We want a welding robot cell in the catalogue for small furniture shops, mostly people who build school chairs in runs of a few hundred. It's an arc welding arm that works between two turning tables, so one operator loads chairs on one table while the arm welds on the other. The way from one loading place to the other should stay under about 4.5 m. We expect to sell 200 cells a year. Controller, power source and fences we buy and ship separately; the rest should cost us no more than about 40,000 euros to build.

The arm has to carry 6 kg at the tool flange, reach at least 1.3 m to the wrist and bring the wire back to the same spot within ±0.2 mm. Each table needs a working area of at least 1.6 x 0.7 m for two chairs side by side, takes 250 kg of jigs and work, and turns half round in under 3 s. The first chair has 22 mm steel tube: two side tubes 458 mm apart, with a cross tube between them. It should lie 0.75 to 1.0 m above the floor for loading. Whatever stands on the floor has to fit in 5.1 x 3 m, and the lot should stay under 1.5 t. Workshop floors are never flat, and there is spatter and grinding dust everywhere.

Things you can't change: the arm's foot bolts down with four M16 on a 300 mm square, because some customers have stands already. Torch holders fit ISO 9409-1-63-4-M6. Wire comes on 15 kg spools to EN ISO 544. The power source gives 350 A, and that current must not find its way home through a bearing. And if the waist, shoulder or elbow runs past its end at full speed, I want to replace a small part afterwards, not a big one.

---

**Where the tables go**

Two chairs side by side, each in a 650 mm jig, ask for a frame of 1,800 x 800 mm. With a column at each end, one positioner is 2.57 m long. Two of them in line would take 5.14 m, which is too wide, and the farthest joint would lie 2.2 m from the arm's waist. Parallel tables to the left and right of the arm bring the work closer, but the operator then walks about 6 m round the ends. I set them in a V with its point toward the operator, each turned 44°. The walk is about 3.9 m, and everything on the floor, cable ducts included, fits in 4.6 x 2.6 m.

In this V the farthest joint between a side tube and the cross tube is 1.61 m from the waist axis. The wire tip stands 487 mm in front of the wrist centre and 60 mm to the side. With the wire leaning 30° from vertical, that adds about 350 mm of reach. A 1.3 m arm would only just do it. I take 160 mm from waist to shoulder, 615 mm for the lower arm, and a forearm 640 mm long that lies 200 mm above the elbow: 160 + 615 + √(640² + 200²) = 1,445 mm.

A common floor plate would keep everything aligned, but 4.6 x 2.6 m of 8 mm steel weighs 750 kg and breaks the 1.5 t limit. So the arm stands on a pedestal of its own, and each positioner on two 50 x 100 mm beams. Levelling bolts, jack screws and slotted shims deal with the floor.

**The three big axes**

The leads should rise through the middle of the waist, so no motor can sit there. A hollow 33:1 cycloidal reducer carries the turret, and an upright 1 kW servo drives it through a 24/84 spur pair. The pair is on the reducer's input side on purpose. Its 0.2 mm of play at 63 mm radius would be 5.6 mm at a wire tip 1.76 m out; divided by 33 it is 0.17 mm. The drive gives 3.18 x 115.5 x 0.8 = 294 N m.

At the shoulder, with the arm stretched out, I estimate 17 kg of lower arm at 0.3 m, 26 kg of elbow at 0.62 m, 16 kg of forearm and wrist at 1.04 m, the feeder's 4 kg at 0.55 m and the payload at about 1.49 m. That makes some 480 N m. A 1.5 kW servo on a 121:1 reducer gives 7.16 x 121 x 0.8 = 693 N m, so I can leave out a balancer and its cost. The elbow needs some 160 N m by estimate, its own drives and the feeder counted; 750 W through 126:1 gives 241 N m. The lower arm hangs on one side of both joints, because the reducers bring main bearings that take the tilting moment.

At the shoulder's peak of 1,960 N m, with the arm over a corner of the foot, that torque alone puts 1,960 / 0.424 = 4.6 kN on the outermost M16 screw.

**A way for the torch cable**

A torch cable outside the forearm would catch on chair legs. I run it through the middle: a hollow roll reducer, a forked forearm, and a 30 mm bore in the tool flange for a 17 mm cable. That pushes the bend and twist motors aside. Mounted at the wrist they would block the bore and add weight at full reach, so two 100 W servos lie crosswise in the root of the fork and drive belts to its tip. A payload centred 100 mm in front of the flange loads the bend axis with 6 x 9.81 x 0.208 = 12 N m, and the wrist's own weight adds some 3; the drive gives 0.32 x 80 x 0.7 = 18 N m. Twist goes through a 50:1 reducer and a 1.5:1 bevel pair, shimmed to 0.02 mm of play, and gives 16 N m. Roll has 48 N m.

The feeder sits behind the elbow, which keeps the torch cable short. The spool hangs on the turret. Power and signal leads run in a 32 mm hose that loops at shoulder and elbow, with the 70 mm² welding cable beside it.

**Running past the end**

At the waist I estimate 350 J at full speed and reach. A rigid stop would pass the blow into cast iron. Instead a soft 20 mm pin of S355 under a polyurethane sleeve bends first: its plastic moment is 20³/6 x 355 = 473 N m. The elbow has a 16 mm pin of the same kind. The shoulder has two screwed-in bumpers of 300 J each. The pins are held with retaining compound and come out when warmed.

**Turning tables and the way home for 350 A**

Each table has a 1.5 kW servo and a 153:1 reducer at one end and a self-aligning bearing at the other. Frame and yokes hang below the axis and take some 60 N m of the reducer's 784 N m; the rest holds 250 kg with its centre up to 0.29 m off the axis. At 99°/s half a turn takes 1.8 s plus about 0.15 s for the ramps, with some 100 kg m² on 1,176 N m. The frame is 100 x 50 x 4 mm tube with 12 mm strips welded on top; between its yokes it sags about 0.5 mm under full load. Both positioners are the same machine, not mirrored, but for four tapped holes in one column's top, so there is one set of jigs and drawings.

Current flows through bare seats from jig to frame to tail shaft. There a brass shoe, pressed on by a spring at about 350 N, takes it off. A laminate disc behind the drive faceplate, a pad under the tail bearing, the shoe's laminate guide and collar bushes round the screws close every other way.

**Making 200 a year**

Base and turret are sand-cast iron, since their mass lies near the waist. The arm's castings beyond the shoulder are A356. The lower arm milled from solid would start as 55 kg of aluminium for a hollow piece of under 20 kg; a die-casting tool would not pay back at this number. The castings get 1.1 to 2.5° of draft and 3 mm of stock on milled faces. The forearm's root is a separate turned flange, so the reducer's pilot and the seal's seat come from one chucking, and the fork lies on its side for milling. Columns, frames and jigs are laser-cut plate and sawn tube, welded; the yokes' seats and the locating holes are machined afterwards. Spur gears are hobbed and case-hardened. Only the elbow hood and the belt covers are moulded. Servos, reducers, bearings, clamps, torch and feeder are catalogue items.

**Putting it together**

The waist reducer goes onto the turret, and both onto the base. Shoulder drive, lower arm, elbow, forearm and wrist follow outward. Dowels of the lower arm are pressed in on the bench, so no pressing force passes through the shoulder's or the elbow's reducer. Each wrist motor is plugged in at a hatch under its belt cover. Grease nipples and outlet plugs serve the gear rooms of the first four axes, and flat key notches set the arm's zeros.

The two button boxes stand on the column top nearest the operator. If they lay there loose, a knock could send an emergency stop to the floor just when the operator reaches for it. So each box has two lugs, one on each long side, 40 mm to the left and to the right of its middle, and an M5 screw through each lug into the 10 mm top.

**Check against the brief**

- Payload 6 kg: met on holding torque, with its centre 100 mm in front of the flange; full speed to be tested.
- Reach: met, 1,445 mm against 1,300.
- Return within ±0.2 mm: to be tested. The waist gears alone take ±0.085 mm; the reducers' lost motion must be added first.
- Table: area met, 1.8 x 0.8 m against 1.6 x 0.7; 250 kg met on torque with its centre within 0.29 m of the axis; half turn met, about 2 s of 3.
- Loading height: met, tubes at 860 mm (750 to 1,000) with the table level.
- First chair: met, seats for 22 mm side tubes 2 x 229 = 458 mm apart.
- Floor and walk: met, 4.6 x 2.6 m of 5.1 x 3 and about 3.9 m of 4.5.
- Uneven floor, dust and spatter: not shown. The jacks' and shims' lift must be worked out, the seals and covers tested.
- Mass: about 1,330 kg by estimate, to be weighed.
- Foot, tool flange and spool: met, with four M16 on a 300 mm square, four M6 on 63 mm and a hub for the 50.5 mm bore.
- 350 A kept out of the bearings: met by layout; insulation to be tested.
- Overrun: open. The shoulder is tight, with an estimated 288 J on a 300 J bumper, and a drive still pushing adds up to 1,960 x 14/144 = 191 J: it needs bigger bumpers. Both pins are to be worked out likewise, then all three tested.
- Cost: not costed; quotes must be set against the 40,000 euros. Sand castings, bought drives, no balancer and one positioner design serve it.

Some weak spots stay open. The farthest joints can't be reached with the wire upright; the buyer must say if a 30° lean will do. Roll, bend and twist have only software limits, which the controller must make safety-rated. At full bend the torch cable curves to a 56 mm radius, so it will wear; unless its maker allows that, the bend range must shrink.

design.py (build123d, millimetres) builds the pieces and their assembly, and ends with product, the parts list, where each made piece names the folder of its shop programs. Its other words: bodies: what moves as one, the first standing still; joins: how the copies of a body hold; joints: a tree, each at 0 in the pose drawn; stops: copies that meet at the end of a range; couples: gears, screws, belts and cables; springs: their two ends; cables: drawn only; order: each copy with the way it comes from, and how far; show: about six seconds of the product at work; stands: false if it is held, hung or bolted down; mounted: what a wall, door or bench holds; yearly: how many are made in a year; spec: the ratings, loads, sizes and flows of such a product; drives: what moves each axis; tools: tool points with their payload. Part 1 of 6:

FILE: design.py
"""Arc welding cell: a six-axis hollow-wrist arm on a pedestal between two turning positioners."""
import math
from bisect import bisect
from collections import defaultdict, namedtuple
from functools import cache
from itertools import accumulate

from build123d import *


# ---------------------------------------------------------------- axes and pose
PEDESTAL_H = 520
SHOULDER_X, SHOULDER_Z = 160, 420  # J2 from J1 and from the mounting face
ARM_L = 615  # J2 to J3
ELBOW_RISE = 200  # J3 to the J4 line
FOREARM_L = 640  # J3 to the wrist centre
FLANGE_X = 108  # wrist centre to the tool face
WAIST, LEAN, PITCH, ROLL, BEND, TWIST = -19, 49, 23, -12, 95, 40
STATION_X, STATION_Y, STATION_TURN = 1186, -473, 44  # middle and heading of each positioner
TILT = {"left": 37, "right": 41}
SHOULDER_RANGE, ELBOW_RANGE, OVERRUN = (-90, 155), (-145, 80), 0.5  # forward from upright; down from square to the arm; the buffers stand that far beyond

# ---------------------------------------------------------------- standard parts
COARSE = {3: 0.5, 4: 0.7, 5: 0.8, 6: 1, 8: 1.25, 10: 1.5, 12: 1.75, 16: 2}  # ISO 261 pitch
CLEAR = {3: 3.4, 4: 4.5, 5: 5.5, 6: 6.6, 8: 9, 10: 11, 12: 13.5, 16: 18}  # ISO 273 hole
CAP_HEAD = {3: 5.5, 4: 7, 5: 8.5, 6: 10, 8: 13, 10: 16, 12: 18, 16: 24}  # ISO 4762
KEY = {3: 2.5, 4: 3, 5: 4, 6: 5, 8: 6, 10: 8, 12: 10, 16: 14}
HEX_HEAD = {10: (16, 6.4), 12: (18, 7.5), 16: (24, 10)}  # ISO 4017: across flats, height
BUTTON_HEAD = {3: (5.7, 1.65, 2), 4: (7.6, 2.2, 2.5), 6: (10.5, 3.3, 4)}  # ISO 7380: across, height, key
WASHER = {4: (4.3, 9, 0.8), 5: (5.3, 10, 1), 10: (10.5, 20, 2), 12: (13, 24, 2.5), 16: (17, 30, 3)}  # ISO 7089: bore, outside, thickness
SPRING_WASHER = (10.2, 18.1, 2.2)  # DIN 127 B
DOWEL_L, DOWEL_FIT = {4: 12, 6: 12, 8: 20, 10: 24}, 0.02  # ISO 2338; reamed that much under where it is pressed in, and over where it slips in or is bonded
CLOCKING_SLOT = 2  # where a spigot centres a piece, its one dowel runs in a radial slot that much longer than wide
CORD, GROOVE_W, GROOVE_DEEP, SPIGOT_RING_Z = 1.5, 2, 1.2, -8  # O-rings, squeezed by 20%; the groove's place on a reducer's spigot
GREASE_NIPPLE_D = 6  # thread, major diameter
GREASE_NIPPLE_DEEP = 5.5  # length of the thread
GREASE_NIPPLE_AF = 7  # hexagon, across flats
GREASE_NIPPLE_BODY = 3  # height of the hexagon
GREASE_NIPPLE_ANGLE = 0  # the head's lean from the thread's axis
GREASE_NIPPLE_Z = 3  # height at which the head's axis leaves the thread's
GREASE_NIPPLE_OUT = 0  # along the head's axis to its foot
GREASE_NIPPLE_HEAD = 6.5  # diameter of the head's bead, which the coupler grips
GREASE_PLUG, PORT_THREAD = 8, 11
PORT_SIZES = (GREASE_NIPPLE_D, GREASE_PLUG)  # threads of each gear room's inlet (DIN 71412) and outlet
ZERO_KEY = 6  # an axis stands at zero when a ground flat key this thick stands in the notches on both sides of its joint; the tables take a pin
EDGE_BREAK = 0.3  # on the cut edges of large plates and tubes that a hand meets
ALIGN_SHIM, ALIGN_SLOT, ALIGN_T = (40, 45), 17, 2  # slotted shims at each bolt that meets a weldment; the fitter makes up each pack in steps of 0.02

# AC servos with brake and absolute encoder; stator, brake and encoder end that far behind the flange's face
Servo = namedtuple("Servo", "side flange pilot pilot_h pcd screw shaft shaft_l key rotor stator brake encoder watts torque grams")
SERVOS = {
    130: Servo(130, 13, 110, 6, 145, 8, 22, 55, 6, 62, 105, 145, 178, 1500, 7.16, 8000),
    "80H": Servo(80, 9, 70, 3, 90, 6, 19, 35, 6, 48, 88, 116, 138, 1000, 3.18, 3900),  # high inertia, for the waist
    80: Servo(80, 9, 70, 3, 90, 6, 19, 35, 6, 38, 72, 100, 122, 750, 2.39, 3200),
    60: Servo(60, 7, 50, 3, 70, 5, 14, 30, 5, 29, 62, 92, 114, 200, 0.64, 1400),
    40: Servo(40, 5, 30, 2.5, 46, 4, 8, 25, 0, 19, 56, 88, 108, 100, 0.32, 650),
}
SHAFT_THREAD = {19: (6, 16), 22: (8, 19)}  # DIN 332 D in a shaft's end: thread, depth
KEY_RISE = 2.3  # DIN 6885 key above its shaft

# Two-stage cycloidal reducers: torques in N m, sizes from the seat of the flange toward the output
Cycloid = namedtuple("Cycloid", "kind ratio rated peak flange flange_t body below top pcd count screw out out_z out_pcd out_count out_screw motor motor_z grams")
WAIST_RV = Cycloid("hollow size 50", 33, 490, 1225, 250, 20, 205, 25, 36, 230, 8, 10, 192, 47, 160, 6, 12, "80H", None, 16000)
SHOULDER_RV = Cycloid("compact size 80", 121, 784, 1960, 190, 20, 160, 37, 30, 175, 16, 8, 135, 39, 100, 8, 12, 130, -80, 9300)
ELBOW_RV = Cycloid("compact size 25", 126, 245, 612, 133, 18, 113, 20, 41, 123, 16, 5, 94, 50, 76, 8, 10, 80, -95, 3800)
TABLE_RV = Cycloid("gearhead size 80", 153, 784, 1960, 222, 18, 190, 56, 28, 206, 12, 8, 160, 36, 120, 8, 10, 130, -56, 15500)
PILOT = 5  # a reducer's output stands this deep in its link
PILOT_PLAY, SHAFT_PLAY = 0.14, 0.03  # on the diameter: play of the large milled pilots and of keyed shafts
WAIST_BORE, WAIST_SHAFT, WAIST_INPUT_D, WAIST_INPUT_Z, WAIST_INPUT_PCD = 58, 66, 84, 64, 72  # hollow input shaft
WAIST_LIP_Z, WAIST_RING_Z = -12, -17  # under that shaft the carrier closes round the cable tube with an O-ring

# Strain wave reducers on crossed roller bearings, measured likewise
Wave = namedtuple("Wave", "flange flange_t body below pcd count screw out out_z out_pcd out_count out_screw")
ROLL_WAVE = Wave(147, 11, 115, 32.5, 132, 12, 5, 97, 29, 72, 12, 5)  # hollow, size 32
ROLL_BORE, ROLL_SHAFT, ROLL_INPUT_D, ROLL_INPUT_Z, ROLL_INPUT_PCD = 38, 46, 56, -39.5, 47
WRIST_WAVE = Wave(80, 7, 62, 10, 72, 8, 3, 48, 10, 24, 6, 4)  # flat unit 17
ROLL_RATIO, BEND_RATIO, TWIST_RATIO = 50, 80, 50
ROLL_PILOT, WRIST_SPIGOT, BEVEL_SPIGOT, SPIGOT_PLAY = 4, (14, 4), (35, 4), 0.02  # how deep the roll output stands in the forearm; diameter and length of the wrist's spigots

# Gears and belts
MODULE, BACKLASH = 1.5, 0.1
WAIST_TEETH, ROLL_TEETH, BEVEL_TEETH = (84, 24), (60, 28), (54, 36)  # wheel, pinion
WAIST_CENTRES, ROLL_CENTRES = MODULE * sum(WAIST_TEETH) / 2, MODULE * sum(ROLL_TEETH) / 2
GEAR_FACE, BEVEL_FACE = 12, 9
BEVEL_PLAY, SHIM_T = 0.02, 0.5  # the shim behind each bevel gear is chosen to leave this backlash: 0.03 at the wire's tip
PULLEY_TEETH, PULLEY_D, PULLEY_HUB, PULLEY_L, PULLEY_Y = 24, 22.16, 7.5, 20.2, 72.6  # HTD 3M
BELT_W, BELT_CENTRES = 9, 330

# ---------------------------------------------------------------- pedestal
FLOOR_PLATE, TOP_PLATE, PLATE_T = 600, 350, 20
POST, POST_WALL, POST_R = 250, 8, 16
GUSSET_T, GUSSET_FOOT, GUSSET_TOP = 12, 120, 30
ANCHORS, JACKS = ([(sx * a, sy * b) for sx in (1, -1) for sy in (1, -1)] for a, b in ((180, 260), (260, 180)))  # holes for the floor's anchors; levelling bolts
ANCHOR_D, ANCHOR_H, ANCHOR_NUT_H = 16, 40, 15
FOOT_PITCH, FOOT, FOOT_T = 300, 340, 20
FOOT_DOWELS = [(80, 156), (-80, -156)]
DUCT_W, DUCT_H, DUCT_WALL, DUCT_L = 60, 50, 1.5, 600

# ---------------------------------------------------------------- castings
STOCK, DRAFT = 3, 1.5
SLOPE, RIDGE = math.tan(math.radians(DRAFT)), math.tan(math.radians(1.1))
BASE_R, BASE_H, BASE_WALL = 157, 160, 11
BASE_DECK, BASE_SEAT = 100, 120  # underside and top of the reducer's deck
BOX_X, BOX_W, BOX_H = -240, 220, 112  # connector box
CELL_WELL, CELL_ROOM, CELL_WELL_AT = (86, 78), (74, 54), (-193, 68, 130)  # the backup cell's own compartment on that box
CELL_DEEP, CELL_LID_T, CELL_LID_SCREWS = 28, 4, [(0, -33), (0, 33)]
SKIRT_R, SKIRT_Z, SKIRT_TOP, SKIRT_WALL = 168, 162, 238, 11
WAIST_NOTCH_R, NOTCH_DEEP = 138, 6  # the waist's zero notches face each other from here outward
BUFFER_D, BUFFER_H, BUFFER_GAP = 28, 28, 5  # stops of waist and elbow; the gap to the cast skirt and to the spool's bracket
BUFFER_X, WAIST_LUG, STOP_LUG = -SKIRT_R - BUFFER_GAP - BUFFER_D / 2, (30, 26, 44), (48, 24)  # the waist's buffer; width, height and length of its lug; length and thickness of the elbow's lugs
# The waist's buffer is a sleeve on a soft steel pin. In a crash the pin bends over before the turret's lug can crack, and is then renewed.
STOP_PIN_D, STOP_PIN_DEEP, STOP_PAD, STOP_PAD_Z = 20, 28, (90, 80), 124  # the pin, its depth in the base, and the pad that it stands in
# The elbow's buffer is built likewise: its pin bends over before the housing's boss can crack.
ELBOW_STOP = (95, 57)  # radius of its buffer, and the angle above the forearm's line
ELBOW_PIN_D, ELBOW_PIN_DEEP, ELBOW_PIN_H, ELBOW_BOSS_Y = 16, 30, 40, 70  # the pin, its depth in the boss, its height over it, and the boss's face
# The lower arm ends its sweep on two bumpers, which it presses squarely onto their seats in the turret: each takes 300 J in 14 mm, with 43 kN.
BUMPER_D, BUMPER_H, BUMPER_STUD, BUMPER_OVERRUN, BUMPER_SWING = 50, 40, (10, 16), 1, 5.5  # degrees from the range's end to a bumper, and those that the arm is free for while it gives
FRONT_STRIKE, REAR_STRIKE = (160, 104, -100), (144, -28, -75)  # the points that meet them: on the arm's front flank, and on a lug of its back
STRIKER, STOP_POST, BUMPER_ROOM = (56, 62), (53, 100, 102), 76  # that lug; the rear seat's post; the front bumper's recess in the skirt, in which it can bulge
WAIST_MOTOR_Z = 220
BARREL_R, BARREL_Y = 110, (-40, 58)
SHOULDER_SEAT = -8
MOTOR_RING_D, MOTOR_RING_T, MOTOR_RING_SPIGOT, MOTOR_RING_PCD = 200, 14, 8, 184  # between the barrel and the shoulder's motor
NECK_ROWS = [(190, 36, 150, -36, 84, 4, 0), (235, 36, 184, -37, 86, 4.5, 0), (285, 46, 216, -37, 62, 5, 0), (345, 68, 244, -36, 52, 5, 0), (400, 84, 250, -35, 50, 5, 0)]
SPOOL_TURN, SPOOL_PAD_R, SPOOL_PAD_H, BRACKET_DOWN = 102, 172, 40, 22
SPOOL_PAD_Z = BASE_H + BUFFER_H + BUFFER_GAP + BRACKET_DOWN

ARM_PART = -106  # the lower arm's parting, across the shoulder axis
HUBS = [(0, 107, -42, -124, SHOULDER_RV), (ARM_L, 78, -92, -150, ELBOW_RV)]  # along the arm, radius, inner and outer face, reducer
HUB_WEB, HUB_CAP_T, DIMPLE_D, DIMPLE = 22, 3, 44, 6
ARM_ROWS = [(10, -98, 102, -120, -47, 6, ARM_PART), (80, -76, 106, -136, -50, 6, ARM_PART), (180, -38, 104, -156, -70, 6, ARM_PART), (300, -26, 104, -162, -84, 6, ARM_PART),
            (430, -40, 92, -159, -90, 6, ARM_PART), (530, -58, 78, -149, -95, 6, ARM_PART), (595, -68, 70, -145, -96, 6, ARM_PART)]
ARM_ROOM = [(40, -30, 30, -108, -78, 3, -95), (85, -42, 66, -114, -72, 4, -94), (135, -30, 90, -134, -73, 5, -103), (200, -22, 92, -146, -85, 5, -114), (310, -14, 92, -151, -96, 5, -123),
            (440, -30, 79, -147, -102, 5, -124), (520, -40, 62, -139, -108, 4, -124), (585, -26, 26, -137, -123, 3, -130)]
ARM_PANEL, ARM_PANEL_DEEP = [(160, 2, 76, -66), (230, 2, 78, -77), (300, 4, 76, -84), (430, -6, 60, -90), (500, -14, 48, -93.5)], 4  # sunk in its inner side: along, from, to, surface
HOSE_D, HOSE_PADS, HOSE_Y = 32, [(250, -166), (400, -166)], 30  # pads on the arm's outer side
HOSE_BRACKET_W, HOSE_BRACKET_T, HOSE_REACH = 30, 6, 94  # from a pad to the hose, which lies behind the arm
WELD_CABLE_D = 16  # 70 mm2

ELBOW_R, ELBOW_Y, ELBOW_WALL = 85, (-47, 48), 21
DRUM_X, ROLL_SEAT, ROLL_NOTCH_R = (60, 163), 140, 75
DRUM_ROWS = [(DRUM_X[0] - STOCK - 1, -84, 108, -84, 84, 2.6, 0), (110, -86, 102, -86, 86, 2.4, 0), (DRUM_X[1] + STOCK + 1, -86, 88, -86, 86, 2, 0)]
STRUT_TURN, STRUT_ROWS = 56, [(5, -2, 81, -42, 43, 5, 0), (70, -2, 82, -44, 45, 5, 0), (125, -2, 78, -50, 50, 4.5, 0), (178, -2, 62, -60, 60, 3.5, 0)]
PAD_X, PAD_Y, PAD_HOLES = 100, 88, [(x, z) for x in (-18, 18) for z in (-14, 14)]  # side pads of the drum
ROLL_PLATE_T, ROLL_PLATE_HOLES, HOOD_WELLS = 8, [(45, 42), (-45, 42), (53, -36), (-53, -36)], [(54, 6), (-54, 6)]
HOOD_ROWS = [(-86, -74, 103, -74, 74, 3, 0), (-30, -80, 105.5, -80, 80, 2.8, 0), (DRUM_X[0], -84, 108, -84, 84, 2.6, 0)]
COVER_WALL = 3
JUNCTION, JUNCTION_AT = (130, 146, 80), (82, -22)  # long, high, deep; its middle along and above the J4 line
FEEDER_X, FEEDER_BOLTS = -104, [(x, z) for x in (-118, -148) for z in (78, 122)]
FEEDER_BRACKET, FEEDER_BRACKET_T = [(130, -28), (130, 28), (60, 34), (-95, 140), (-162, 140), (-162, 62), (-110, 56), (68, -28)], 8
HOOD_PORT, HOOD_PORT_SIZE, PORT_SEAL_T, PORT_SEAL_GRIP = (38, -35), (30, 42, 7), 20, 1  # the leads' way from the junction box into the hood
HOOD_OUTLET, FEEDER_PORTS = (29, -29, 16), [(-26, -20), (-26, -32)]  # notch for the elbow motor's leads: start, middle, height; holes for the feeder's gas and lead
ROLL_PLATE_DOWELS = [(-61, -15), (61, -15)]  # they set the centres of the roll gears

ROOT_X, ROOT_T = ROLL_SEAT + ROLL_WAVE.out_z - ROLL_PILOT, 20
ROOT_D, ROOT_JOINT_X = 160, ROOT_X + ROOT_T  # the root is a turned flange, since the mill can't take the fork on end
ROOT_BORE, ROOT_CORE, ROOT_PCD, ROOT_SINK, ROLL_SEAL = 50, 96, 140, 7, (35, 55, 8)  # openings of flange and fork; the sunk screws that join them
FORK_R, FORK_IN, FORK_OUT, FORK_X = 54, 54, 76, 425  # tip radius, inner and outer faces, start of the slot
FOREARM_ROWS = [(ROOT_JOINT_X - STOCK - 1, -80, 80, -80, 80, 2, 0), (215, -80, 80, -76, 76, 2.8, 0), (260, -83, 83, -72, 72, 5, 0), (335, -83, 83, -69, 69, 7, 0),
                (440, -83, 83, -58, 58, 8, 0), (560, -83, 83, -FORK_R, FORK_R, 8, 0), (FOREARM_L + FORK_R, -83, 83, -FORK_R, FORK_R, 8, 0)]
FOREARM_ROOM = [(ROOT_JOINT_X + 10, -58, 58, -58, 58, 2, 0), (230, -62, 62, -64, 64, 3, 0), (275, -58, 58, -62, 62, 5, 0), (345, -58, 58, -60, 60, 5, 0),
                (405, -49, 49, -48, 48, 3, 0), (500, -46, 46, -45, 45, 2.6, 0)]
WRIST_MOTOR_Z, WRIST_MOTOR_Y, MOTOR_PLATE = 34, 66, (76, 42, 5)
WRIST_MOTOR_X = FOREARM_L - math.sqrt(BELT_CENTRES ** 2 - WRIST_MOTOR_Z ** 2)
MOTOR_PLATE_SCREWS, BELT_TAKE_UP = [(31, 0), (-31, 0)], 4
HATCH, HATCH_AT, WRIST_SOCKET_AT, WRIST_SOCKET_SCREWS = (54, 26), (366, -20), (383, -20), [(0, -19), (0, 19)]  # each wrist motor is plugged in under its belt cover
BAFFLE, BAFFLE_X, BAFFLE_T = (101, 99, 36), 403, 10  # closes the fork's mouth
TORCH_CABLE_D, TORCH_SLEEVE_D, GUIDE_TUBE, GUIDE_TUBE_X = 17, 25, (18, 20), (-89, 415)  # the tube keeps the torch cable off the motor leads
COVER_H, COVER_MID, COVER_END_R = 24, 488, 230  # the belt cover's rear end is an arc about its middle
BELT_COVER_ROWS = [(250, -46, 58), (345, -50, 58), (440, -49, 51), (560, -48, 48), (FOREARM_L + 49, -49, 49)]
BELT_COVER_SCREWS = [(292, -28), (450, -32), (585, -33), (585, 33)]

WRIST_HALF, WRIST_FACE, WRIST_SLOT = 52, 70, (-32, 22, 15)  # half width, front face; the cable slot's sides and floor
WRIST_ROWS = [(-44, -56, 56, -44, 44, 6, 0), (8, -56, 56, -46, 46, 6, 0), (36, -56, 56, -52, 52, 4, 0), (WRIST_FACE + STOCK + 1, -56, 56, -53, 53, 3, 0)]
TWIST_BEARING, EAR_BEARING, TWIST_SEAL, EAR_CAP = (60, 90, 13), (45, 58, 7), (80, 90, 5), (35, 7)
BEARING_NIP = 0.2  # both seats of the twist bearing are that much shorter than its rings, so that retainer and bevel wheel clamp them
FELT_RING, FELT_RECESS, RUBBER_GRIP = (30, 37, 6.5), 1.5, 0.3  # the felt is squeezed by 1; a rubber rim is that much over its bore
RETAINER, RETAINER_T, RETAINER_PCD = 102, 8, 104
TOOL_PCD, TOOL_PILOT = 63, (40, 6)  # ISO 9409-1-63-4-M6
TOOL_BORE, BEVEL_PCD, BEVEL_BACK = 30, 45, 70
TORCH_BEND, TORCH_NECK, TORCH_NOZZLE = 22, (192, 20, 100, 38), 90  # neck: start, straight, radius, straight

# ---------------------------------------------------------------- wire spool
SPOOL_D, SPOOL_W, SPOOL_BORE, WIRE_D = 290, 100, 50.5, 272  # 15 kg spool to EN ISO 544, with its least bore
BRACKET_W, BRACKET_T, BRACKET_OUT, BRACKET_UP = 70, 10, 82, 145  # the bracket's crank, from the pad to the axle
SPOOL_HOOD_UP, SPOOL_HOOD_L, SPOOL_HOOD_W, SPOOL_HOOD_T = 165, 122, 110, 3
WIRE_GUIDE_AT, WIRE_GUIDE_W, INLET_THREAD, INLET_H = (100, 136), 30, (12, 14), 30  # the conduit's inlet, behind and above the axle
HUB_FLANGE, HUB_SCREWS, HUB_COLLAR, HUB_NUT = (70, 12), [(-18, 0), (18, 0)], (12.5, 16.5), (48, 3, 14)  # braked hub; its nut: thread, pitch, height

# ---------------------------------------------------------------- positioners
SPAN, AXIS_Z = 1055, 815  # from the middle to each column's face
DECK_W, BEAM_W, BEAM_H, DECK_T = 540, 50, 100, 4
FOOT_L, FOOT_PLATE_T = 270, 15
COLUMN_W, COLUMN_D, COLUMN_TOP, SHELL_T, SHELL_R, FACE_T, TOP_T = 400, 190, 995, 6, 8, 12, 10
COLUMN_X, COLUMN_Z = SPAN + COLUMN_D / 2, BEAM_H + 2 * FOOT_PLATE_T + ALIGN_T
DECK_L = 2 * COLUMN_X + FOOT_L
BEAM_Y = (DECK_W - BEAM_W) / 2
FOOT_BOLTS = [(x, y) for x in (-108, 0, 108) for y in (-BEAM_Y, BEAM_Y)]
FOOT_JACKS, JACK_SCREW = [(x, y) for x in (-76, 76) for y in (-BEAM_Y, BEAM_Y)], (12, 16)  # they lift and tilt a column until both ends of the axis are in line; then the shims go in
DECK_ANCHORS, ANCHOR_HOLE, ANCHOR_ACCESS = [(x, 0) for x in (-950, 950)], 12, 25  # M10 floor anchors inside the beams
LID_Z, LID, LID_T, WINDOW = 797, (310, 372), 1.5, (230, 300)
LID_SCREWS = [(y, z) for y in (-142, 142) for z in (-167, 0, 167)]
BULGE = (256, 360, 45)  # raised cover over the motor
SIDE_LID, SIDE_LID_AT, SIDE_LID_SCREWS = (146, 224), (-90, 781), [(x, z) for x in (-62, 62) for z in (-100, 100)]
CABLE_HOLE, CABLE_HOLE_Z = 40, 227
TYPE_PLATE, TYPE_PLATE_Z, TYPE_PLATE_SCREWS = (100, 72), 240, [(x, y) for x in (-45, 45) for y in (-31, 31)]
TOWER_HOLES = (-140, 0, 140)
RING_D, RING_T = 270, 16
FACEPLATE_D, FACEPLATE_T = 232, 30
INSULATOR_D, INSULATOR_T, BEARING_PAD_T = 170, 3, 2  # they keep the welding current out of the reducer, the tail bearing and the protective earth
COLLAR_BUSH, COLLAR_T = {10: (13, 10, 22), 12: (16, 18, 26)}, 1.5  # round the screws of both: hole, length, collar
FACEPLATE_X = RING_T + TABLE_RV.out_z + INSULATOR_T - PILOT  # from the column's face
YOKE_W, YOKE_T, YOKE_UP, SHELF_T = 220, 20, 56, 15
FACEPLATE_PCD, FACEPLATE_HOLES = 186, 12
TAIL_D, TAIL_FLANGE_T, TAIL_END = 50, 25, -78
PILLOW = (143, 111, 18, 40, 54.6)  # UCF210: side, bolt pitch, flange, housing, overall
SHOE_D, SHOE_T, SHOE_L, SHOE_LIFT, SPRING_L = 48, 10, 74, 4, 36  # welding return
SHOE_STEM, SHOE_FLATS, SHOE_PLAY = 28, 22, 0.3  # the flats keep the shoe from turning in its guide
SHOE_GUIDE, SHOE_GUIDE_SCREWS = (80, 50, 15), [(-30, 0), (30, 0)]  # insulating
FRAME_L, FRAME_W, FRAME_DROP = 1800, 800, 37  # the strips lie FRAME_DROP below the axis
TUBE_W, TUBE_H, TUBE_WALL, STRIP_T = 100, 50, 4, 12
SHELF_Z = -FRAME_DROP - STRIP_T - TUBE_H - ALIGN_T
FRAME_BOLTS, FRAME_SLEEVE = [(x, y) for x in (-22, 22) for y in (-80, 80)], (14, 20)  # the sleeves keep the tube from being crushed
JIG, JIG_X, TAB_W, TAB_T = 650, 400, 50, 6
JIG_BOLTS, PIN_SLOT = (-300, -100, 100, 300), 14  # a jig takes one pin in a hole and the other in a slot this long, which points at the first
JIG_POST, JIG_POST_H, CRADLE_T = 50, 215, 10
BRACE_L, BRACE_T, BRACE, STRAP = 780, 8, (50, 185), (25, 282)  # two flats under each jig, which stand out at both sides: width and place
CLAMPS = [(-285, -76, 0), (285, -76, 180), (0, -11, 90)]  # place and heading
CLAMP_HOLES, CLAMP_PIVOT = [(x, y) for x in (-13, 13) for y in (-16, 16)], 32
CLAMP_REACH, CLAMP_PAD_Z, CLAMP_RISER = 56, 8, (44, 48, 25)  # the shut pad from the clamp's foot; the block under that foot
WORK_TUBE, CLAMP_SQUEEZE, SEAT_W = 22, 0.5, 24  # a chair's tube, how far a shut pad is squeezed on it, and the V that it lies in
FAR_SEAT_Y = 140  # the side tubes' second seats stand beyond the rails, well clear of the cross tube's joints
JIG_STOP, JIG_STOPS = (25, 30, 20), [(-80, -245), (80, -245)]
STATION_BOX = (175, 72, 66)
STATION_BOX_AT, STATION_BOX_TURN = [(18, -14), (28, 116)], -15  # both boxes' places about the middle of their column's top, and their heading
STATION_BOX_LUG, STATION_BOX_SCREWS = (18, 26, 4), [(-40, 45), (40, -45)]  # they hold each box on that top

# ---------------------------------------------------------------- electrics
SOCKET_D, SOCKET_HOLES = 36, [(x, y) for x in (-19, 19) for y in (-19, 19)]  # encoders and signals; no power plug fits it
POWER_SOCKET, POWER_CUTOUT, POWER_SOCKET_HOLES = (113, 43), (86, 35), [(x, y) for x in (-51.5, 51.5) for y in (-16, 16)]  # size 16 B, EN 175301-801
TABLE_SOCKET_D, TABLE_SOCKET_HOLES = 23, [(x, y) for x in (-12, 12) for y in (-12, 12)]  # M23
PANEL_POWER, PANEL_SIGNAL = (28, -18), (-60, -10)
PANEL, PANEL_Z, PANEL_T = (208, 100), 54, 5
PANEL_SCREWS = [(x, y) for x in (-97, 97) for y in (-30, 30)]
WELD_SOCKET, WELD_SOCKET_D, WELD_SOCKET_HOLES = (56, 22), 24, [(-19, 0), (19, 0)]
BOARD_PLUG, CELL_HOLDER, HOLDER_PEGS = (0, -14), (-26, 4), [(2.75, 6), (49.23, -6)]  # AA holder: its plus pin, and its pegs from there
TAG_T, TAG_L, TAG_RISE = 1, 18, 2.6  # ring terminals of the protective earth
EARTH_STUD, ELBOW_STUD, FOREARM_STUD = (-50, 28), (0, 52), (310, -20)
COLUMN_STUD = (-86, -140)  # in each column's face, within reach of the back window: protective earth or the return cable's clip
CONDUIT_THREAD, CONDUIT_H = (40, 1.5, 14), 28  # M40 fitting of the hose
BOARD, BOARD_T, BOARD_HOLES, SPACER_L = (64, 44), 1.6, [(x, y) for x in (-28, 28) for y in (-18, 18)], 5
PLUG_BLOCK, PLUG_BLOCK_AT, PLUG_BLOCK_SCREWS = (50, 14, 50), (-50.5, 2), [(-12, 14), (12, 14)]  # in the junction box
BUNG_Z, BUNG_T = 212, 10  # it grips the leads in the waist's tube and keeps them off its rim
LOOP_Z, LOOP_BEND = 38, 50  # the harness's loop in the base: 0.8 m of each lead shares the waist's twist
# Each lead's diameter and its place in the bung, or along and above the J4 line in the port seal
WAIST_LEADS = {"welding": (WELD_CABLE_D, -13, -1), "power trunk": (14, 1, -13), "encoder trunk": (8, 14, -10), "gas": (6, -11, -15), "feeder": (6, 18, -1), "earth": (3.5, 6, -1),
               "shoulder power": (12, 10, 10), "shoulder encoder": (6, 2, 19), "waist power": (10, -9, 14), "waist encoder": (6, -1, 6)}
PORT_LEADS = {"elbow power": (10, 39, -39), "elbow encoder": (6, 43, -28), "roll power": (5, 33, -51), "roll encoder": (5, 40, -50), "gas": (6, 28, -37), "feeder": (6, 28, -45),
              "bend power": (5, 35, -23), "bend encoder": (5, 35, -30), "twist power": (5, 28, -23), "twist encoder": (5, 28, -30), "earth": (3.5, 43, -20)}

# ================================================================ shapes and features
X, Y, Z = Vector(1, 0, 0), Vector(0, 1, 0), Vector(0, 0, 1)
MIDDLE = [(0, 0)]


def facing(origin, normal, x_dir=None):
    """The plane through origin that looks along normal."""
    return Plane(origin, x_dir or (Y if abs(normal.X) > 0.5 else X), normal)


def ring(pcd, count, start=0.0):
    return [(pcd / 2 * math.cos(a), pcd / 2 * math.sin(a)) for a in (math.radians(start + 360 * k / count) for k in range(count))]


def polar(r, angle):
    return ring(2 * r, 1, angle)[0]


def beside(at, x, y):
    """The same plane about another of its points."""
    return Plane(at.location * Pos(x, y))


def overleaf(points):
    """A pattern as the mating face sees it."""
    return [(x, -y) for x, y in points]


def square(pitch):
    return [(x * pitch / 2, y * pitch / 2) for x in (-1, 1) for y in (-1, 1)]


def spun(profile, at=Plane.XY):
    """A solid of revolution about the plane's normal, from (radius, height) corners; a third number rounds that corner."""
    face = Face(Wire.make_polygon([(p[0], 0, p[1]) for p in profile]))
    for r, z, radius in (p for p in profile if len(p) > 2):
        face = face.fillet_2d(radius, [min(face.vertices(), key=lambda v: math.hypot(v.X - r, v.Z - z))])
    return Solid.revolve(face, 360, Axis.Z).moved(at.location)


def rod(d, z0, z1, at=Plane.XY):
    return spun([(0, z0), (d / 2, z0), (d / 2, z1), (0, z1)], at)


def sleeve(bore, d, z0, z1):
    return spun([(bore / 2, z0), (d / 2, z0), (d / 2, z1), (bore / 2, z1)])


def rounded_face(w, h, r, z=0.0):
    face = Face.make_rect(w, h)
    return face.fillet_2d(r, face.vertices()).moved(Pos(0, 0, z))


def block(w, h, r, z0, z1, at=Plane.XY, slope=0.0):
    """A block with round corners that narrows from z0 to z1 by slope."""
    if not slope:
        return Solid.extrude(rounded_face(w, h, r, z0), Z * (z1 - z0)).moved(at.location)
    less = slope * abs(z1 - z0)
    return Solid.make_loft([rounded_face(w, h, r, z0).outer_wire(), rounded_face(w - 2 * less, h - 2 * less, r - less, z1).outer_wire()], True).moved(at.location)


def drum(r, z0, z1, parting, edge, at=Plane.XY):
    """A cast barrel: widest at the parting, drafted both ways, its two edges rounded."""
    return spun([(0, z0), (r - SLOPE * (parting - z0), z0, edge[0]), (r, parting), (r - SLOPE * (z1 - parting), z1, edge[1]), (0, z1)], at)


def ridged(solid, at):
    """Draft on a flat face that stands square to the parting: it falls away to both sides of the plane's x axis."""
    far = 400
    roof = Wire.make_polygon([(-far, y, z) for y, z in ((-far, -far * RIDGE), (0, 0), (far, -far * RIDGE), (far, 20), (-far, 20))])
    return solid.cut(Solid.extrude(Face(roof), X * 2 * far).moved(at.location))


# Machined features. Each starts `above` its plane and ends `depth` below it; `cored` is the hole that the casting already has.
Bore = namedtuple("Bore", "at d depth above cored fit points", defaults=(STOCK + 1, 0, False, MIDDLE))
Pocket = namedtuple("Pocket", "at w h r depth above", defaults=(STOCK + 1,))
Holes = namedtuple("Holes", "at points d depth tapped through reamed drilled tip", defaults=(False, True, False, 0, 140))
Notch = namedtuple("Notch", "at length depth above", defaults=(STOCK + 1,))  # for the zero key: from the plane's origin out along its x
LEAD_IN = 0.4


def tapped(at, points, d, depth, through=False):
    return Holes(at, points, d, depth, True, through)


def grease_port(at, d, wall):
    return Holes(at, MIDDLE, d, PORT_THREAD, True, False, drilled=wall + 2)


def dowel_seat(at, points, d, through=0):
    """Where dowels are pressed in."""
    return Holes(at, points, d - DOWEL_FIT, through or DOWEL_L[d] / 2, False, bool(through), True)


def dowel_hole(at, points, d, through=0):
    """Where dowels slip in."""
    return Holes(at, points, d + DOWEL_FIT, through or DOWEL_L[d] / 2 + 1, False, bool(through), True)


def dowel_slot(at, points, d, through=0):
    """Where a dowel clocks a piece about the plane's origin, and gives along the radius."""
    (x, y), = points
    radial = Plane(at.location * Pos(x, y) * Rot(0, 0, math.degrees(math.atan2(y, x))))
    return Pocket(radial, d + CLOCKING_SLOT, d + DOWEL_FIT, d / 2 - 0.5, through or DOWEL_L[d] / 2 + 1, 0)


def bonded_seat(at, points, d):
    """Where dowels are set in retaining compound."""
    return dowel_hole(at, points, d)._replace(depth=DOWEL_L[d] / 2)


def sealed_seat(at, d, depth, cored=0):
    """A seat with a step at its mouth, in which an O-ring is squeezed by what is screwed on."""
    return [Bore(at, d + 2 * GROOVE_W, GROOVE_DEEP, 0, cored), Bore(at.offset(-GROOVE_DEEP), d, depth - GROOVE_DEEP, 0, cored, True)]


def drill_size(cut):
    return round(cut.d - COARSE[cut.d] + 0.01, 1) if cut.tapped else round(cut.d - (0.2 if cut.d < 13 else 0.5), 1) if cut.reamed else cut.d


def drilled_depth(cut):
    return cut.depth if cut.through else cut.drilled or cut.depth + (3 * COARSE[cut.d] if cut.tapped else 1)


def cutters(*cuts):
    """The room that machined features take."""
    out = []
    for cut in cuts:
        if isinstance(cut, Pocket):
            out.append(block(cut.w, cut.h, cut.r, -cut.depth, cut.above, cut.at))
            continue
        if isinstance(cut, Notch):
            with BuildSketch(cut.at.offset(-cut.depth), mode=Mode.PRIVATE) as slot:
                SlotCenterPoint((cut.length / 2, 0), (0, 0), ZERO_KEY)
            out.append(Solid.extrude(slot.sketch.face(), cut.at.z_dir * (cut.depth + cut.above)))
            continue
        r = cut.d / 2
        if isinstance(cut, Bore):
            mouth = [(r, -LEAD_IN), (r + LEAD_IN, 0)] if cut.fit else [(r, cut.above)]
            profile = [(0, -cut.depth), (r, -cut.depth), *mouth, (0, mouth[-1][1])]
        elif cut.through:
            profile = [(0, -cut.depth), (r, -cut.depth), (r, 0), (0, 0)]
        else:
            core, deep = drill_size(cut) / 2, drilled_depth(cut)
            profile = [(0, -deep - core / math.tan(math.radians(cut.tip / 2))), (core, -deep), (core, -cut.depth), (r, -cut.depth), (r, 0), (0, 0)]
        tool = spun(profile)
        out += [tool.moved(cut.at.location * Pos(x, y)) for x, y in cut.points]
    return out


def machined(blank, cuts):
    with BuildPart() as piece:
        add(blank)
        for cut in cuts:
            add(cutters(cut), mode=Mode.SUBTRACT)
    return piece.part


def whole(*solids, less=()):
    with BuildPart() as piece:
        add(solids)
        if less:
            add(less, mode=Mode.SUBTRACT)
    return piece.part


def level(z):
    return Plane.XY.offset(z)


def under(z):
    return facing((0, 0, z), -Z)


def plate(outline, t, holes=()):
    """A flat piece on z = 0 from its outline and its (diameter, places) holes."""
    with BuildPart() as piece:
        with BuildSketch():
            add(outline)
            for d, points in holes:
                with Locations(*points):
                    Circle(d / 2, mode=Mode.SUBTRACT)
        extrude(amount=t)
    return piece.part


def deburred(flat):
    """A plate with both rims of its outline broken."""
    with BuildPart() as piece:
        add(flat)
        sides = faces().filter_by(Plane.XY).sort_by(Axis.Z)
        chamfer([*sides[0].outer_wire().edges(), *sides[-1].outer_wire().edges()], EDGE_BREAK)
    return piece.part


def polygon(points, r=0.0):
    turn = sum(a[0] * b[1] - b[0] * a[1] for a, b in zip(points, [*points[1:], points[0]]))
    face = Face(Wire.make_polygon([(x, y, 0) for x, y in (points if turn > 0 else points[::-1])]))
    return face.fillet_2d(r, face.vertices()) if r else face


def disc(d):
    return Face(Wire.make_circle(d / 2))


def box_tube(w, h, wall, length):
    """A hollow section along x, w wide and h high, its corners rounded by two walls."""
    with BuildPart() as tube:
        with BuildSketch(Plane.YZ):
            RectangleRounded(w, h, 2 * wall)
            RectangleRounded(w - 2 * wall, h - 2 * wall, wall, mode=Mode.SUBTRACT)
        extrude(amount=length / 2, both=True)
    return tube.part


def deburred_tube(tube):
    """A sawn tube along x with the rims of both ends broken."""
    with BuildPart() as piece:
        add(tube)
        ends = faces().filter_by(Plane.YZ).sort_by(Axis.X)
        chamfer([*ends[0].edges(), *ends[-1].edges()], EDGE_BREAK)
    return piece.part


def mitred_tube(wall, length):
    """A side of a closed frame, whose outer edge lies toward -y."""
    with BuildPart() as tube:
        add(box_tube(TUBE_W, TUBE_H, wall, length))
        for end in (-1, 1):
            split(bisect_by=Plane((end * (length - TUBE_W) / 2, 0, 0), Z, (end, 1, 0)), keep=Keep.BOTTOM)
    return tube.part


def bent_strip(corners, t, r, width):
    """Sheet bent along corners of its middle line in the xy plane, with inner radius r; it reaches width / 2 to each side."""
    with BuildPart() as strip:
        with BuildSketch():
            with BuildLine():
                FilletPolyline(*corners, radius=r + t / 2)
            trace(line_width=t)
        extrude(amount=width / 2, both=True)
    return strip.part


# ================================================================ lofted links and covers
def section(x, y0, y1, z0, z1, n, mid, slope, side):
    """The outline across X at x: y0 to y1 wide at height mid, z0 to z1 high. n: 2 an ellipse, 3 full, 6 nearly square; (above, below) if they differ. Both halves lean in from mid by slope, the draft."""
    y, half, edges = (y0 + y1) / 2, (y1 - y0) / 2, []
    for high, power in zip((z1 - mid, z0 - mid), n if isinstance(n, tuple) else (n, n)):
        if abs(high) < 1e-6:
            edges.append(Edge.make_line((x, y1, mid), (x, y0, mid)))
            continue
        lean = min(slope * abs(high), 0.6 * half)
        turns = [k * math.pi / 400 for k in range(401)]
        rise = [abs(math.sin(t)) ** (2 / power) if 0 < k < 400 else 0 for k, t in enumerate(turns)]
        fine = [Vector(x, y + (half - lean * r) * math.copysign(abs(math.cos(t)) ** (2 / power), math.cos(t)), mid + high * r) for t, r in zip(turns, rise)]
        run = [0, *accumulate((b - a).length for a, b in zip(fine, fine[1:]))]
        spots = [(bisect(run, s := run[-1] * k / 12) - 1, s) for k in range(1, 12)]
        points = [fine[0], *(fine[i] + (fine[i + 1] - fine[i]) * ((s - run[i]) / (run[i + 1] - run[i])) for i, s in spots), fine[-1]]
        ways = [Vector(0, -lean, way * high).normalized() * (run[-1] / 12) for way in (1, -1)]
        edges.append(Edge.make_spline(points, ways, parameters=list(range(13)), scale=False))
    return Wire([edges[side < 0], Edge.make_line((x, y0, mid), (x, y1, mid))] if side else edges)


def rounded(s, depth, how):
    """Rows that close the end s over depth: a "dome", a barrel about "y" or "z" (which narrows at its tip, for draft), or "flat" with an edge of that radius."""
    x, y0, y1, z0, z1, n, mid = s
    y, out = (y0 + y1) / 2, []
    for f in (0.12, 0.2, 0.3, 0.4, 0.5, 0.6, 0.7, 0.8, 0.87, 0.93, 0.97, 0.99, 1):
        fy, fz = {"dome": (f, f), "y": (1, f), "z": (f, 1 - (1 - f) ** 4 * 1.3), "flat": (1, 1)}[how]
        edge = abs(depth) * (1 - f) * (how == "flat")
        out.append((x + depth * (1 - math.sqrt(1 - f * f)), y + (y0 - y) * fy + edge, y + (y1 - y) * fy - edge, mid + (z0 - mid) * fz + edge, mid + (z1 - mid) * fz - edge, n, mid))
    return out


def even(rows):
    """Rows at even steps, on curves that pass through the given ones and never overshoot them: a loft through uneven sections bulges."""
    flat = [(*r[:5], *(r[5] if isinstance(r[5], tuple) else (r[5], r[5])), r[6]) for r in rows]
    steps = [math.hypot(b[0] - a[0], max(abs(v - u) for u, v in zip(a[1:5], b[1:5]))) for a, b in zip(flat, flat[1:])]
    rates = [[(v - u) / h for u, v in zip(a, b)] for a, b, h in zip(flat, flat[1:], steps)]
    slopes = [rates[0], *([2 * p * q / (p + q) if p * q > 0 else 0 for p, q in zip(a, b)] for a, b in zip(rates, rates[1:])), rates[-1]]
    out, count = [], min(max(round(sum(steps) / 15), 20), 40)
    for i in range(count):
        s, k = i * sum(steps) / (count - 1), 0
        while k < len(steps) - 1 and s > steps[k]:
            s, k = s - steps[k], k + 1
        t, h = s / steps[k], steps[k]
        r = [(1 + 2 * t) * (1 - t) ** 2 * a + t * (1 - t) ** 2 * h * p + t * t * (3 - 2 * t) * b + t * t * (t - 1) * h * q for a, b, p, q in zip(flat[k], flat[k + 1], slopes[k], slopes[k + 1])]
        out.append((*r[:5], (r[5], r[6]), r[7]))
    return out


def laid(rows, wall, start, end, past):
    rows = [(*r[:5], r[5] if len(r) > 5 else 2.5, r[6] if len(r) > 6 else (r[3] + r[4]) / 2) for r in rows]
    if wall:
        slope = lambda k, i: (rows[min(k + 1, len(rows) - 1)][i] - rows[max(k - 1, 0)][i]) / (rows[min(k + 1, len(rows) - 1)][0] - rows[max(k - 1, 0)][0])
        rows = [(r[0], *(r[i] + wall * math.hypot(1, slope(k, i)) * (1 if i % 2 else -1) for i in range(1, 5)), *r[5:]) for k, r in enumerate(rows)]
    for way, how in ((1, start), (-1, end)):
        first, rest = (rows[0], rows[1:]) if way > 0 else (rows[-1], rows[-2::-1])
        first = (first[0] + way * (wall if how else -past * bool(wall)), *first[1:])
        rows = ((rounded(first, way * max(how[0] - wall, 1), how[1]) if how else [first]) + rest)[::way]
    return even(rows)


def body(rows, wall=0.0, start=None, end=None, side=0, past=1.0, draft=1.5, at=Plane.XY):
    """A smooth solid along X through rows (x, y0, y1, z0, z1, n, mid); n and mid may be left off; mid = z0 (a flat bottom) is for solid bodies with square or dome ends only.
    start, end: (depth, "dome", "y", "z" or "flat") closes that end inside the first or last x, round or with an edge radius, and the next row lies further in than depth; None cuts it square and leaves it open.
    With wall: the room inside, which runs past an open end. side: 1 or -1 gives only what lies above or below mid; a room then reaches 1 past it, so that a half shell is the one less the other. at: where X, Y and Z lie."""
    rows = [(*r[:6], r[6] - side * bool(wall)) for r in laid(rows, wall, start, end, past)]
    near = [(rows[max(k - 1, 0)], rows[min(k + 1, len(rows) - 1)]) for k in range(len(rows))]
    steep = [min(math.hypot(1, max(abs(b[1] - a[1]), abs(b[2] - a[2])) / (b[0] - a[0])), 4) for a, b in near]
    return Solid.make_loft([at * section(*r, math.tan(math.radians(draft)) * s, side) for r, s in zip(rows, steep)])


# ================================================================ castings of the arm
FOOT_HOLES = square(FOOT_PITCH)
PANEL_FACE, CELL_RIM = facing((BOX_X, 0, PANEL_Z), -X, -Y), facing(CELL_WELL_AT, Z)
STOP_PIN_SEAT = facing((BUFFER_X, 0, STOP_PAD_Z), Z)


def buffer_thread(seat, stud):
    return tapped(seat, MIDDLE, stud[0], stud[1] + 4)


def stop_lugs(parting, r, turns, heights):
    """Two cast lugs, which a buffer meets just past the ends of its sweep about the plane's origin."""
    length, thick = STOP_LUG
    middles = [Plane(parting.location * Rot(0, 0, turn + way * OVERRUN) * Pos(r + 5 - length / 2, way * (BUFFER_D + thick) / 2)) for turn, way in zip(sorted(turns), (-1, 1))]
    return [block(length, thick, 5, 0, height, middle, SLOPE) for middle in middles for height in heights]


def base_skin():
    top, well = BASE_H + STOCK, WAIST_RV.flange / 2 - 1
    with BuildPart() as skin:
        add(spun([(0, -STOCK), (BASE_R, -STOCK), (BASE_R - SLOPE * top, top), (well + 1, top), (well, BASE_SEAT + STOCK), (0, BASE_SEAT + STOCK)]))
        add(block(FOOT, FOOT, 22, -STOCK, FOOT_T + 2, slope=SLOPE))
        add(block(140, BOX_W, 8, -STOCK, BOX_H, facing((BOX_X - STOCK - 0.9 + 70, 0, 0), Z), RIDGE))  # connector box
        add(block(*STOP_PAD, 12, BOX_H - 5 - STOP_PAD_Z, 0, STOP_PIN_SEAT, SLOPE))  # pad of the waist stop
        add(block(*CELL_WELL, 10, BOX_H - CELL_WELL_AT[2], STOCK, CELL_RIM, SLOPE))
        add(block(40, 40, 10, BOX_H - CELL_WELL_AT[2], -2, beside(CELL_RIM, CELL_WELL[0] / 2 + 2, 20 - CELL_WELL[1] / 2), SLOPE))  # joins it to the barrel
        add(block(*CELL_ROOM, 7, STOCK, -CELL_DEEP, CELL_RIM, SLOPE), mode=Mode.SUBTRACT)
    return skin.part


def base_rooms():
    inner, bore = BASE_R - BASE_WALL, WAIST_RV.body / 2 - STOCK
    with BuildPart() as room:
        add(spun([(0, -STOCK), (inner, -STOCK), (inner - 3, BASE_DECK - STOCK, 8), (bore, BASE_DECK - STOCK), (bore, BASE_SEAT + STOCK), (0, BASE_SEAT + STOCK)]))
        add(block(BOX_W - 44, 76, 10, -130, 10, PANEL_FACE))
    return [room.part]


FOOT_TOOLING, DECK_TOOLING = [(x, y) for x in (-112, 112) for y in (-156, 156)], ring(WAIST_RV.pcd, 4, 22.5)  # they hold the casting on the fixture plate
BASE_HOLES = [Holes(level(FOOT_T + 2), FOOT_TOOLING, 8, FOOT_T + 2 + STOCK), Holes(level(BASE_SEAT + STOCK), DECK_TOOLING, 8, BASE_SEAT - BASE_DECK + 2 * STOCK)]
BASE_CUTS = [
    Pocket(facing((-38, 0, 0), -Z), FOOT + 100, FOOT + 24, 12, 0),
    Bore(under(BASE_DECK), 22, 0, points=ring(WAIST_RV.pcd, WAIST_RV.count)),
    Bore(level(BASE_H), 2 * BASE_R + 6, 0, cored=WAIST_RV.flange - 4),
    Bore(level(BASE_H), WAIST_RV.flange + 6, BASE_H - BASE_SEAT, 0, WAIST_RV.body - 8),
    Bore(level(BASE_SEAT), WAIST_RV.body, BASE_SEAT - BASE_DECK + STOCK + 1, 0, WAIST_RV.body - 8, True),
    Holes(level(BASE_SEAT), ring(WAIST_RV.pcd, WAIST_RV.count), CLEAR[WAIST_RV.screw], BASE_SEAT - BASE_DECK),
    Bore(STOP_PIN_SEAT, STOP_PIN_D, STOP_PIN_DEEP, fit=True),
    Notch(facing((0, WAIST_NOTCH_R, BASE_H), Z, Y), BASE_R + 2 - WAIST_NOTCH_R, NOTCH_DEEP),
    Pocket(beside(CELL_RIM, -4, 3), CELL_WELL[0] + 8, CELL_WELL[1] + 8, 8.5, 0),
    tapped(CELL_RIM, CELL_LID_SCREWS, 4, 10),
    Holes(CELL_RIM.offset(-CELL_DEEP), [BOARD_PLUG], 8, 11),
    dowel_hole(under(0), overleaf(FOOT_DOWELS), 10, FOOT_T + 2),
    Holes(under(0), FOOT_HOLES, CLEAR[16], FOOT_T + 2),
    Bore(level(FOOT_T), 32, 0, points=FOOT_HOLES),
    Pocket(PANEL_FACE, BOX_W + 24, BOX_H + 28, 12, 0, 7),
    tapped(PANEL_FACE, PANEL_SCREWS, 5, 10),
]


def make_base():
    return machined(base_skin().cut(*base_rooms()), BASE_HOLES + BASE_CUTS)


BARREL = facing((SHOULDER_X, 0, SHOULDER_Z), Y)
UPRIGHT = Plane((0, 0, 0), Z, Y)
SPOOL_WAY = Vector(math.cos(math.radians(SPOOL_TURN)), math.sin(math.radians(SPOOL_TURN)), 0)

SPOOL_PAD = Plane(SPOOL_WAY * SPOOL_PAD_R + Z * SPOOL_PAD_Z, Z.cross(SPOOL_WAY), SPOOL_WAY)
SPOOL_PAD_HOLES, MOTOR_RING_HOLES = [(-20, 0), (20, 0)], ring(MOTOR_RING_PCD, 8, 22.5)
SHOULDER_FACE = facing((SHOULDER_X, SHOULDER_SEAT, SHOULDER_Z), -Y)
BARREL_END, SHOULDER_MOTOR_FACE = BARREL.offset(BARREL_Y[1]), BARREL.offset(BARREL_Y[1] + MOTOR_RING_T)
WAIST_MOTOR_FACE = facing((-WAIST_CENTRES, 0, WAIST_MOTOR_Z), Z)
HOSE_SEAT = facing((-4, -124, SKIRT_TOP - 5), Z, Y)
CLAMP_SCREWS = [(0, -24), (0, 24)]
WAIST_TUBE = (50, 55)  # bore and outside of the cable tube
GEAR_ROOM_D, GEAR_ROOM_Z, PINION_ROOM = 134, 204, (43, 39)  # the pinion's room is bored from the motor's seat
WAIST_PORTS = [facing((-18, y, SKIRT_TOP - 3), Z) for y in (58, -58)]


def arm_leaning(lean):
    """The lower arm's frame in the turret's: x along the arm, y forward, z along the shoulder axis."""
    return Pos(SHOULDER_X, 0, SHOULDER_Z) * Rot(0, lean - 90, 0) * Rot(-90, 0, 0)


STOP_LEANS = (SHOULDER_RANGE[0] - BUMPER_OVERRUN, SHOULDER_RANGE[1] + BUMPER_OVERRUN)
STRIKER_TURN = Rot(0, 0, STOP_LEANS[1] - STOP_LEANS[0] - 270)  # it sets the two seats square to each other
STRIKER_FOOT = Plane(STRIKER_TURN * Pos(REAR_STRIKE[0], REAR_STRIKE[1] + STRIKER[1] / 2, ARM_PART))
REAR_SEAT = Plane(arm_leaning(STOP_LEANS[0]) * STRIKER_TURN * facing(Vector(REAR_STRIKE) - Y * BUMPER_H, Y).location)
FRONT_SEAT = Plane(arm_leaning(STOP_LEANS[1]) * facing(Vector(FRONT_STRIKE) + Y * BUMPER_H, -Y).location)
ARM_FULLY_DOWN = arm_leaning(STOP_LEANS[1] + BUMPER_SWING)
SKIRT_FLAT = Plane(ARM_FULLY_DOWN * facing((0, 101, -79), Vector(0, -3, -2).normalized(), X).location)  # it lets the arm's edge pass


def over_seat(seat, rise, y):
    """The plane at y that looks toward the arm's side, about the point that lies `rise` above the middle of a bumper's seat."""
    at = seat.origin + seat.z_dir * rise
    return facing((at.X, y, at.Z), -Y, seat.x_dir)


def seat_cut(seat, above):
    """The side of an end mill cuts a bumper's seat."""
    return Pocket(over_seat(seat, 12, seat.origin.Y + BUMPER_D / 2 + 5), BUMPER_ROOM - 4, 24, 10.5, 0, above)


def motor_holes(size):
    return ring(SERVOS[size].pcd, 4, 45)


def output_dowel(reducer):
    """Midway between two of the output's screws."""
    return [polar(reducer.out_pcd / 2, 0 if reducer is WAIST_RV else 180 / reducer.out_count)]


def turret_skin():
    low = SKIRT_Z - STOCK
    with BuildPart() as skin:
        skirt = spun([(0, low - 3), (SKIRT_R, low - 3), (SKIRT_R, SKIRT_Z + 14), (SKIRT_R - 14, SKIRT_TOP, 40), (0, SKIRT_TOP)])
        add(ridged(ridged(skirt, under(low - 2.5)), level(SKIRT_TOP - 0.5)))
        split(bisect_by=SKIRT_FLAT, keep=Keep.BOTTOM)
        width, length, out = STOP_POST
        add(block(length, width, 6, 0, out, Plane(ARM_FULLY_DOWN * facing((76 + length / 2, FRONT_STRIKE[1] + 5.5 + width / 2, 0), -Z).location), RIDGE))
        add(block(BUMPER_D + 12, 26, 6, 0, BUMPER_D / 2 + 3 - FRONT_STRIKE[2], over_seat(FRONT_SEAT, -8, 0), RIDGE))  # it backs the front seat
        add(block(BUMPER_ROOM, 100, 8, 0, 110, over_seat(FRONT_SEAT, STOCK + 1 + 50, FRONT_STRIKE[2] + BUMPER_D / 2 + 8), -RIDGE), mode=Mode.SUBTRACT)
        add(body(NECK_ROWS, at=UPRIGHT))
        add(drum(BARREL_R, BARREL_Y[0] - STOCK, BARREL_Y[1] + STOCK, 0, (2, 10), BARREL))
        with BuildPart():  # pad of the spool's bracket
            add(block(80, SPOOL_PAD_H, 10, -70, 20, facing(SPOOL_PAD.origin, Y), SLOPE))
            split(bisect_by=SPOOL_PAD.offset(STOCK), keep=Keep.BOTTOM)
        width, height, length = WAIST_LUG
        for side in (Y, -Y):  # lug of the waist stop
            add(block(length, height, 5, 0, width / 2, facing((SKIRT_R - 15 + length / 2, 0, SKIRT_Z + 2 + height / 2), side), SLOPE))
    return skin.part


def turret_rooms():
    low, hub, gear = SKIRT_Z - STOCK - 4, WAIST_RV.out / 2 + 8, GEAR_ROOM_D / 2 - STOCK
    with BuildPart() as skirt:
        add(spun([(hub, low), (SKIRT_R - SKIRT_WALL, low), (SKIRT_R - 23, SKIRT_TOP - 14, 26), (hub, SKIRT_TOP - 14, 8)]))
        split(bisect_by=SKIRT_FLAT.offset(-SKIRT_WALL), keep=Keep.BOTTOM)
        add(block(BUMPER_ROOM + 2 * SKIRT_WALL, 120, 14, 0, 120, over_seat(FRONT_SEAT, 28, FRONT_STRIKE[2] + BUMPER_D / 2 + 8 + SKIRT_WALL)), mode=Mode.SUBTRACT)  # wall of the bumper's recess
        add(block(22, 40, 6, -10, 18, facing((0, WAIST_NOTCH_R + 12, SKIRT_Z), Z)), mode=Mode.SUBTRACT)  # pad for the zero notch
        add(body([(200, 112, 140, -22, 30, 3, 0), (250, 70, 174, -25, 60, 4, 0), (298, 66, 204, -25, 46, 4, 0)], end=(8, "flat"), at=UPRIGHT))
        add(block(110, 108, 20, -20, 20, WAIST_MOTOR_FACE), mode=Mode.SUBTRACT)  # the motor's seat
        add(rod(PINION_ROOM[0] + 18, -PINION_ROOM[1] - 8, 0, WAIST_MOTOR_FACE), mode=Mode.SUBTRACT)
        add(block(60, 76, 14, -20, 20, HOSE_SEAT.moved(Pos(14, 0, 0))), mode=Mode.SUBTRACT)
    flange, case = SHOULDER_RV.flange / 2 - 2, SHOULDER_RV.body / 2 - STOCK
    front, seat, back = BARREL_Y[0] - STOCK, SHOULDER_SEAT - STOCK, BARREL_Y[1] + STOCK
    return [skirt.part, spun([(0, low), (gear, low), (gear, GEAR_ROOM_Z - STOCK), (0, GEAR_ROOM_Z - STOCK)]),
            spun([(0, front), (flange, front), (flange, seat), (case, seat), (case, back), (0, back)], BARREL)]


SKIRT_TOOLING = [(-90, -96), (-90, 96), (40, -126), (40, 126)]  # they hold the casting on the fixture plate
TURRET_HOLES = [tapped(level(SKIRT_TOP), SKIRT_TOOLING, 8, 19, True)]
BUMPER_THREADS = [buffer_thread(seat, BUMPER_STUD) for seat in (REAR_SEAT, FRONT_SEAT)]
TURRET_CUTS = [
    Bore(under(SKIRT_Z), 2 * SKIRT_R + 6, 0, 7, GEAR_ROOM_D - 8),
    Bore(under(SKIRT_Z), WAIST_RV.out, PILOT, 0, GEAR_ROOM_D - 8, True),
    *sealed_seat(under(SKIRT_Z + PILOT), GEAR_ROOM_D, GEAR_ROOM_Z - SKIRT_Z - PILOT),
    Bore(under(GEAR_ROOM_Z), WAIST_TUBE[1] + 0.1, SKIRT_TOP + 3 - GEAR_ROOM_Z, 0, 0, True),
    tapped(under(SKIRT_Z + PILOT), ring(WAIST_RV.out_pcd, WAIST_RV.out_count, 30), WAIST_RV.out_screw, 24),
    dowel_hole(under(SKIRT_Z + PILOT), output_dowel(WAIST_RV), 8),
    Notch(facing((0, WAIST_NOTCH_R, SKIRT_Z), -Z, Y), SKIRT_R + 5 - WAIST_NOTCH_R, NOTCH_DEEP),
    Pocket(WAIST_MOTOR_FACE, 88, 88, 9, 0, 22),
    *sealed_seat(WAIST_MOTOR_FACE, SERVOS[WAIST_RV.motor].pilot, 4),
    Bore(WAIST_MOTOR_FACE.offset(-4), PINION_ROOM[0], PINION_ROOM[1] - 4, 0),
    tapped(WAIST_MOTOR_FACE, motor_holes(WAIST_RV.motor), 6, 11),
    *[cut for at, d in zip(WAIST_PORTS, PORT_SIZES) for cut in (Bore(at, 20, 0), grease_port(at, d, at.origin.Z - GEAR_ROOM_Z))],
    Pocket(HOSE_SEAT, 30, 68, 9, 0, 8),
    tapped(HOSE_SEAT, CLAMP_SCREWS, 5, 9),
    Bore(facing((SHOULDER_X, BARREL_Y[0], SHOULDER_Z), -Y), 2 * BARREL_R + 6, 0, cored=SHOULDER_RV.flange - 6),
    Bore(SHOULDER_FACE, SHOULDER_RV.flange + 2, 0, SHOULDER_SEAT - BARREL_Y[0], SHOULDER_RV.body - 8),
    Bore(SHOULDER_FACE, SHOULDER_RV.body, SHOULDER_RV.below + 1, 0, SHOULDER_RV.body - 8, True),
    tapped(SHOULDER_FACE, ring(SHOULDER_RV.pcd, SHOULDER_RV.count), SHOULDER_RV.screw, 17),
    Notch(facing((SHOULDER_X + BARREL_R - 7, BARREL_Y[0], SHOULDER_Z), -Y), 12, NOTCH_DEEP),
    seat_cut(REAR_SEAT, 60),
    seat_cut(FRONT_SEAT, 76),
    Bore(BARREL_END, 2 * BARREL_R - 4, 0, cored=SHOULDER_RV.body - 8),
    *sealed_seat(BARREL_END, SHOULDER_RV.body, MOTOR_RING_SPIGOT + 4, SHOULDER_RV.body - 8),
    tapped(BARREL_END, MOTOR_RING_HOLES, 8, 14),
    Pocket(SPOOL_PAD, 96, 64, 12, 0),
    tapped(SPOOL_PAD, SPOOL_PAD_HOLES, 8, 12),
]


def make_turret():
    return machined(turret_skin().cut(*turret_rooms()), TURRET_HOLES + TURRET_CUTS + BUMPER_THREADS)


def hub_pocket(reducer):
    return reducer.out_pcd + CAP_HEAD[reducer.out_screw] + 10


def hub_cap_holes(reducer):
    return ring(hub_pocket(reducer) + 16, 4, 45)


def dimple(at, lost):
    """A hollow that evens out a hub's web, DIMPLE deep once `lost` is milled off."""
    return spun([(0, -1), (DIMPLE_D / 2, -1), (DIMPLE_D / 2 - 4, lost + DIMPLE, 3), (0, lost + DIMPLE)], at)
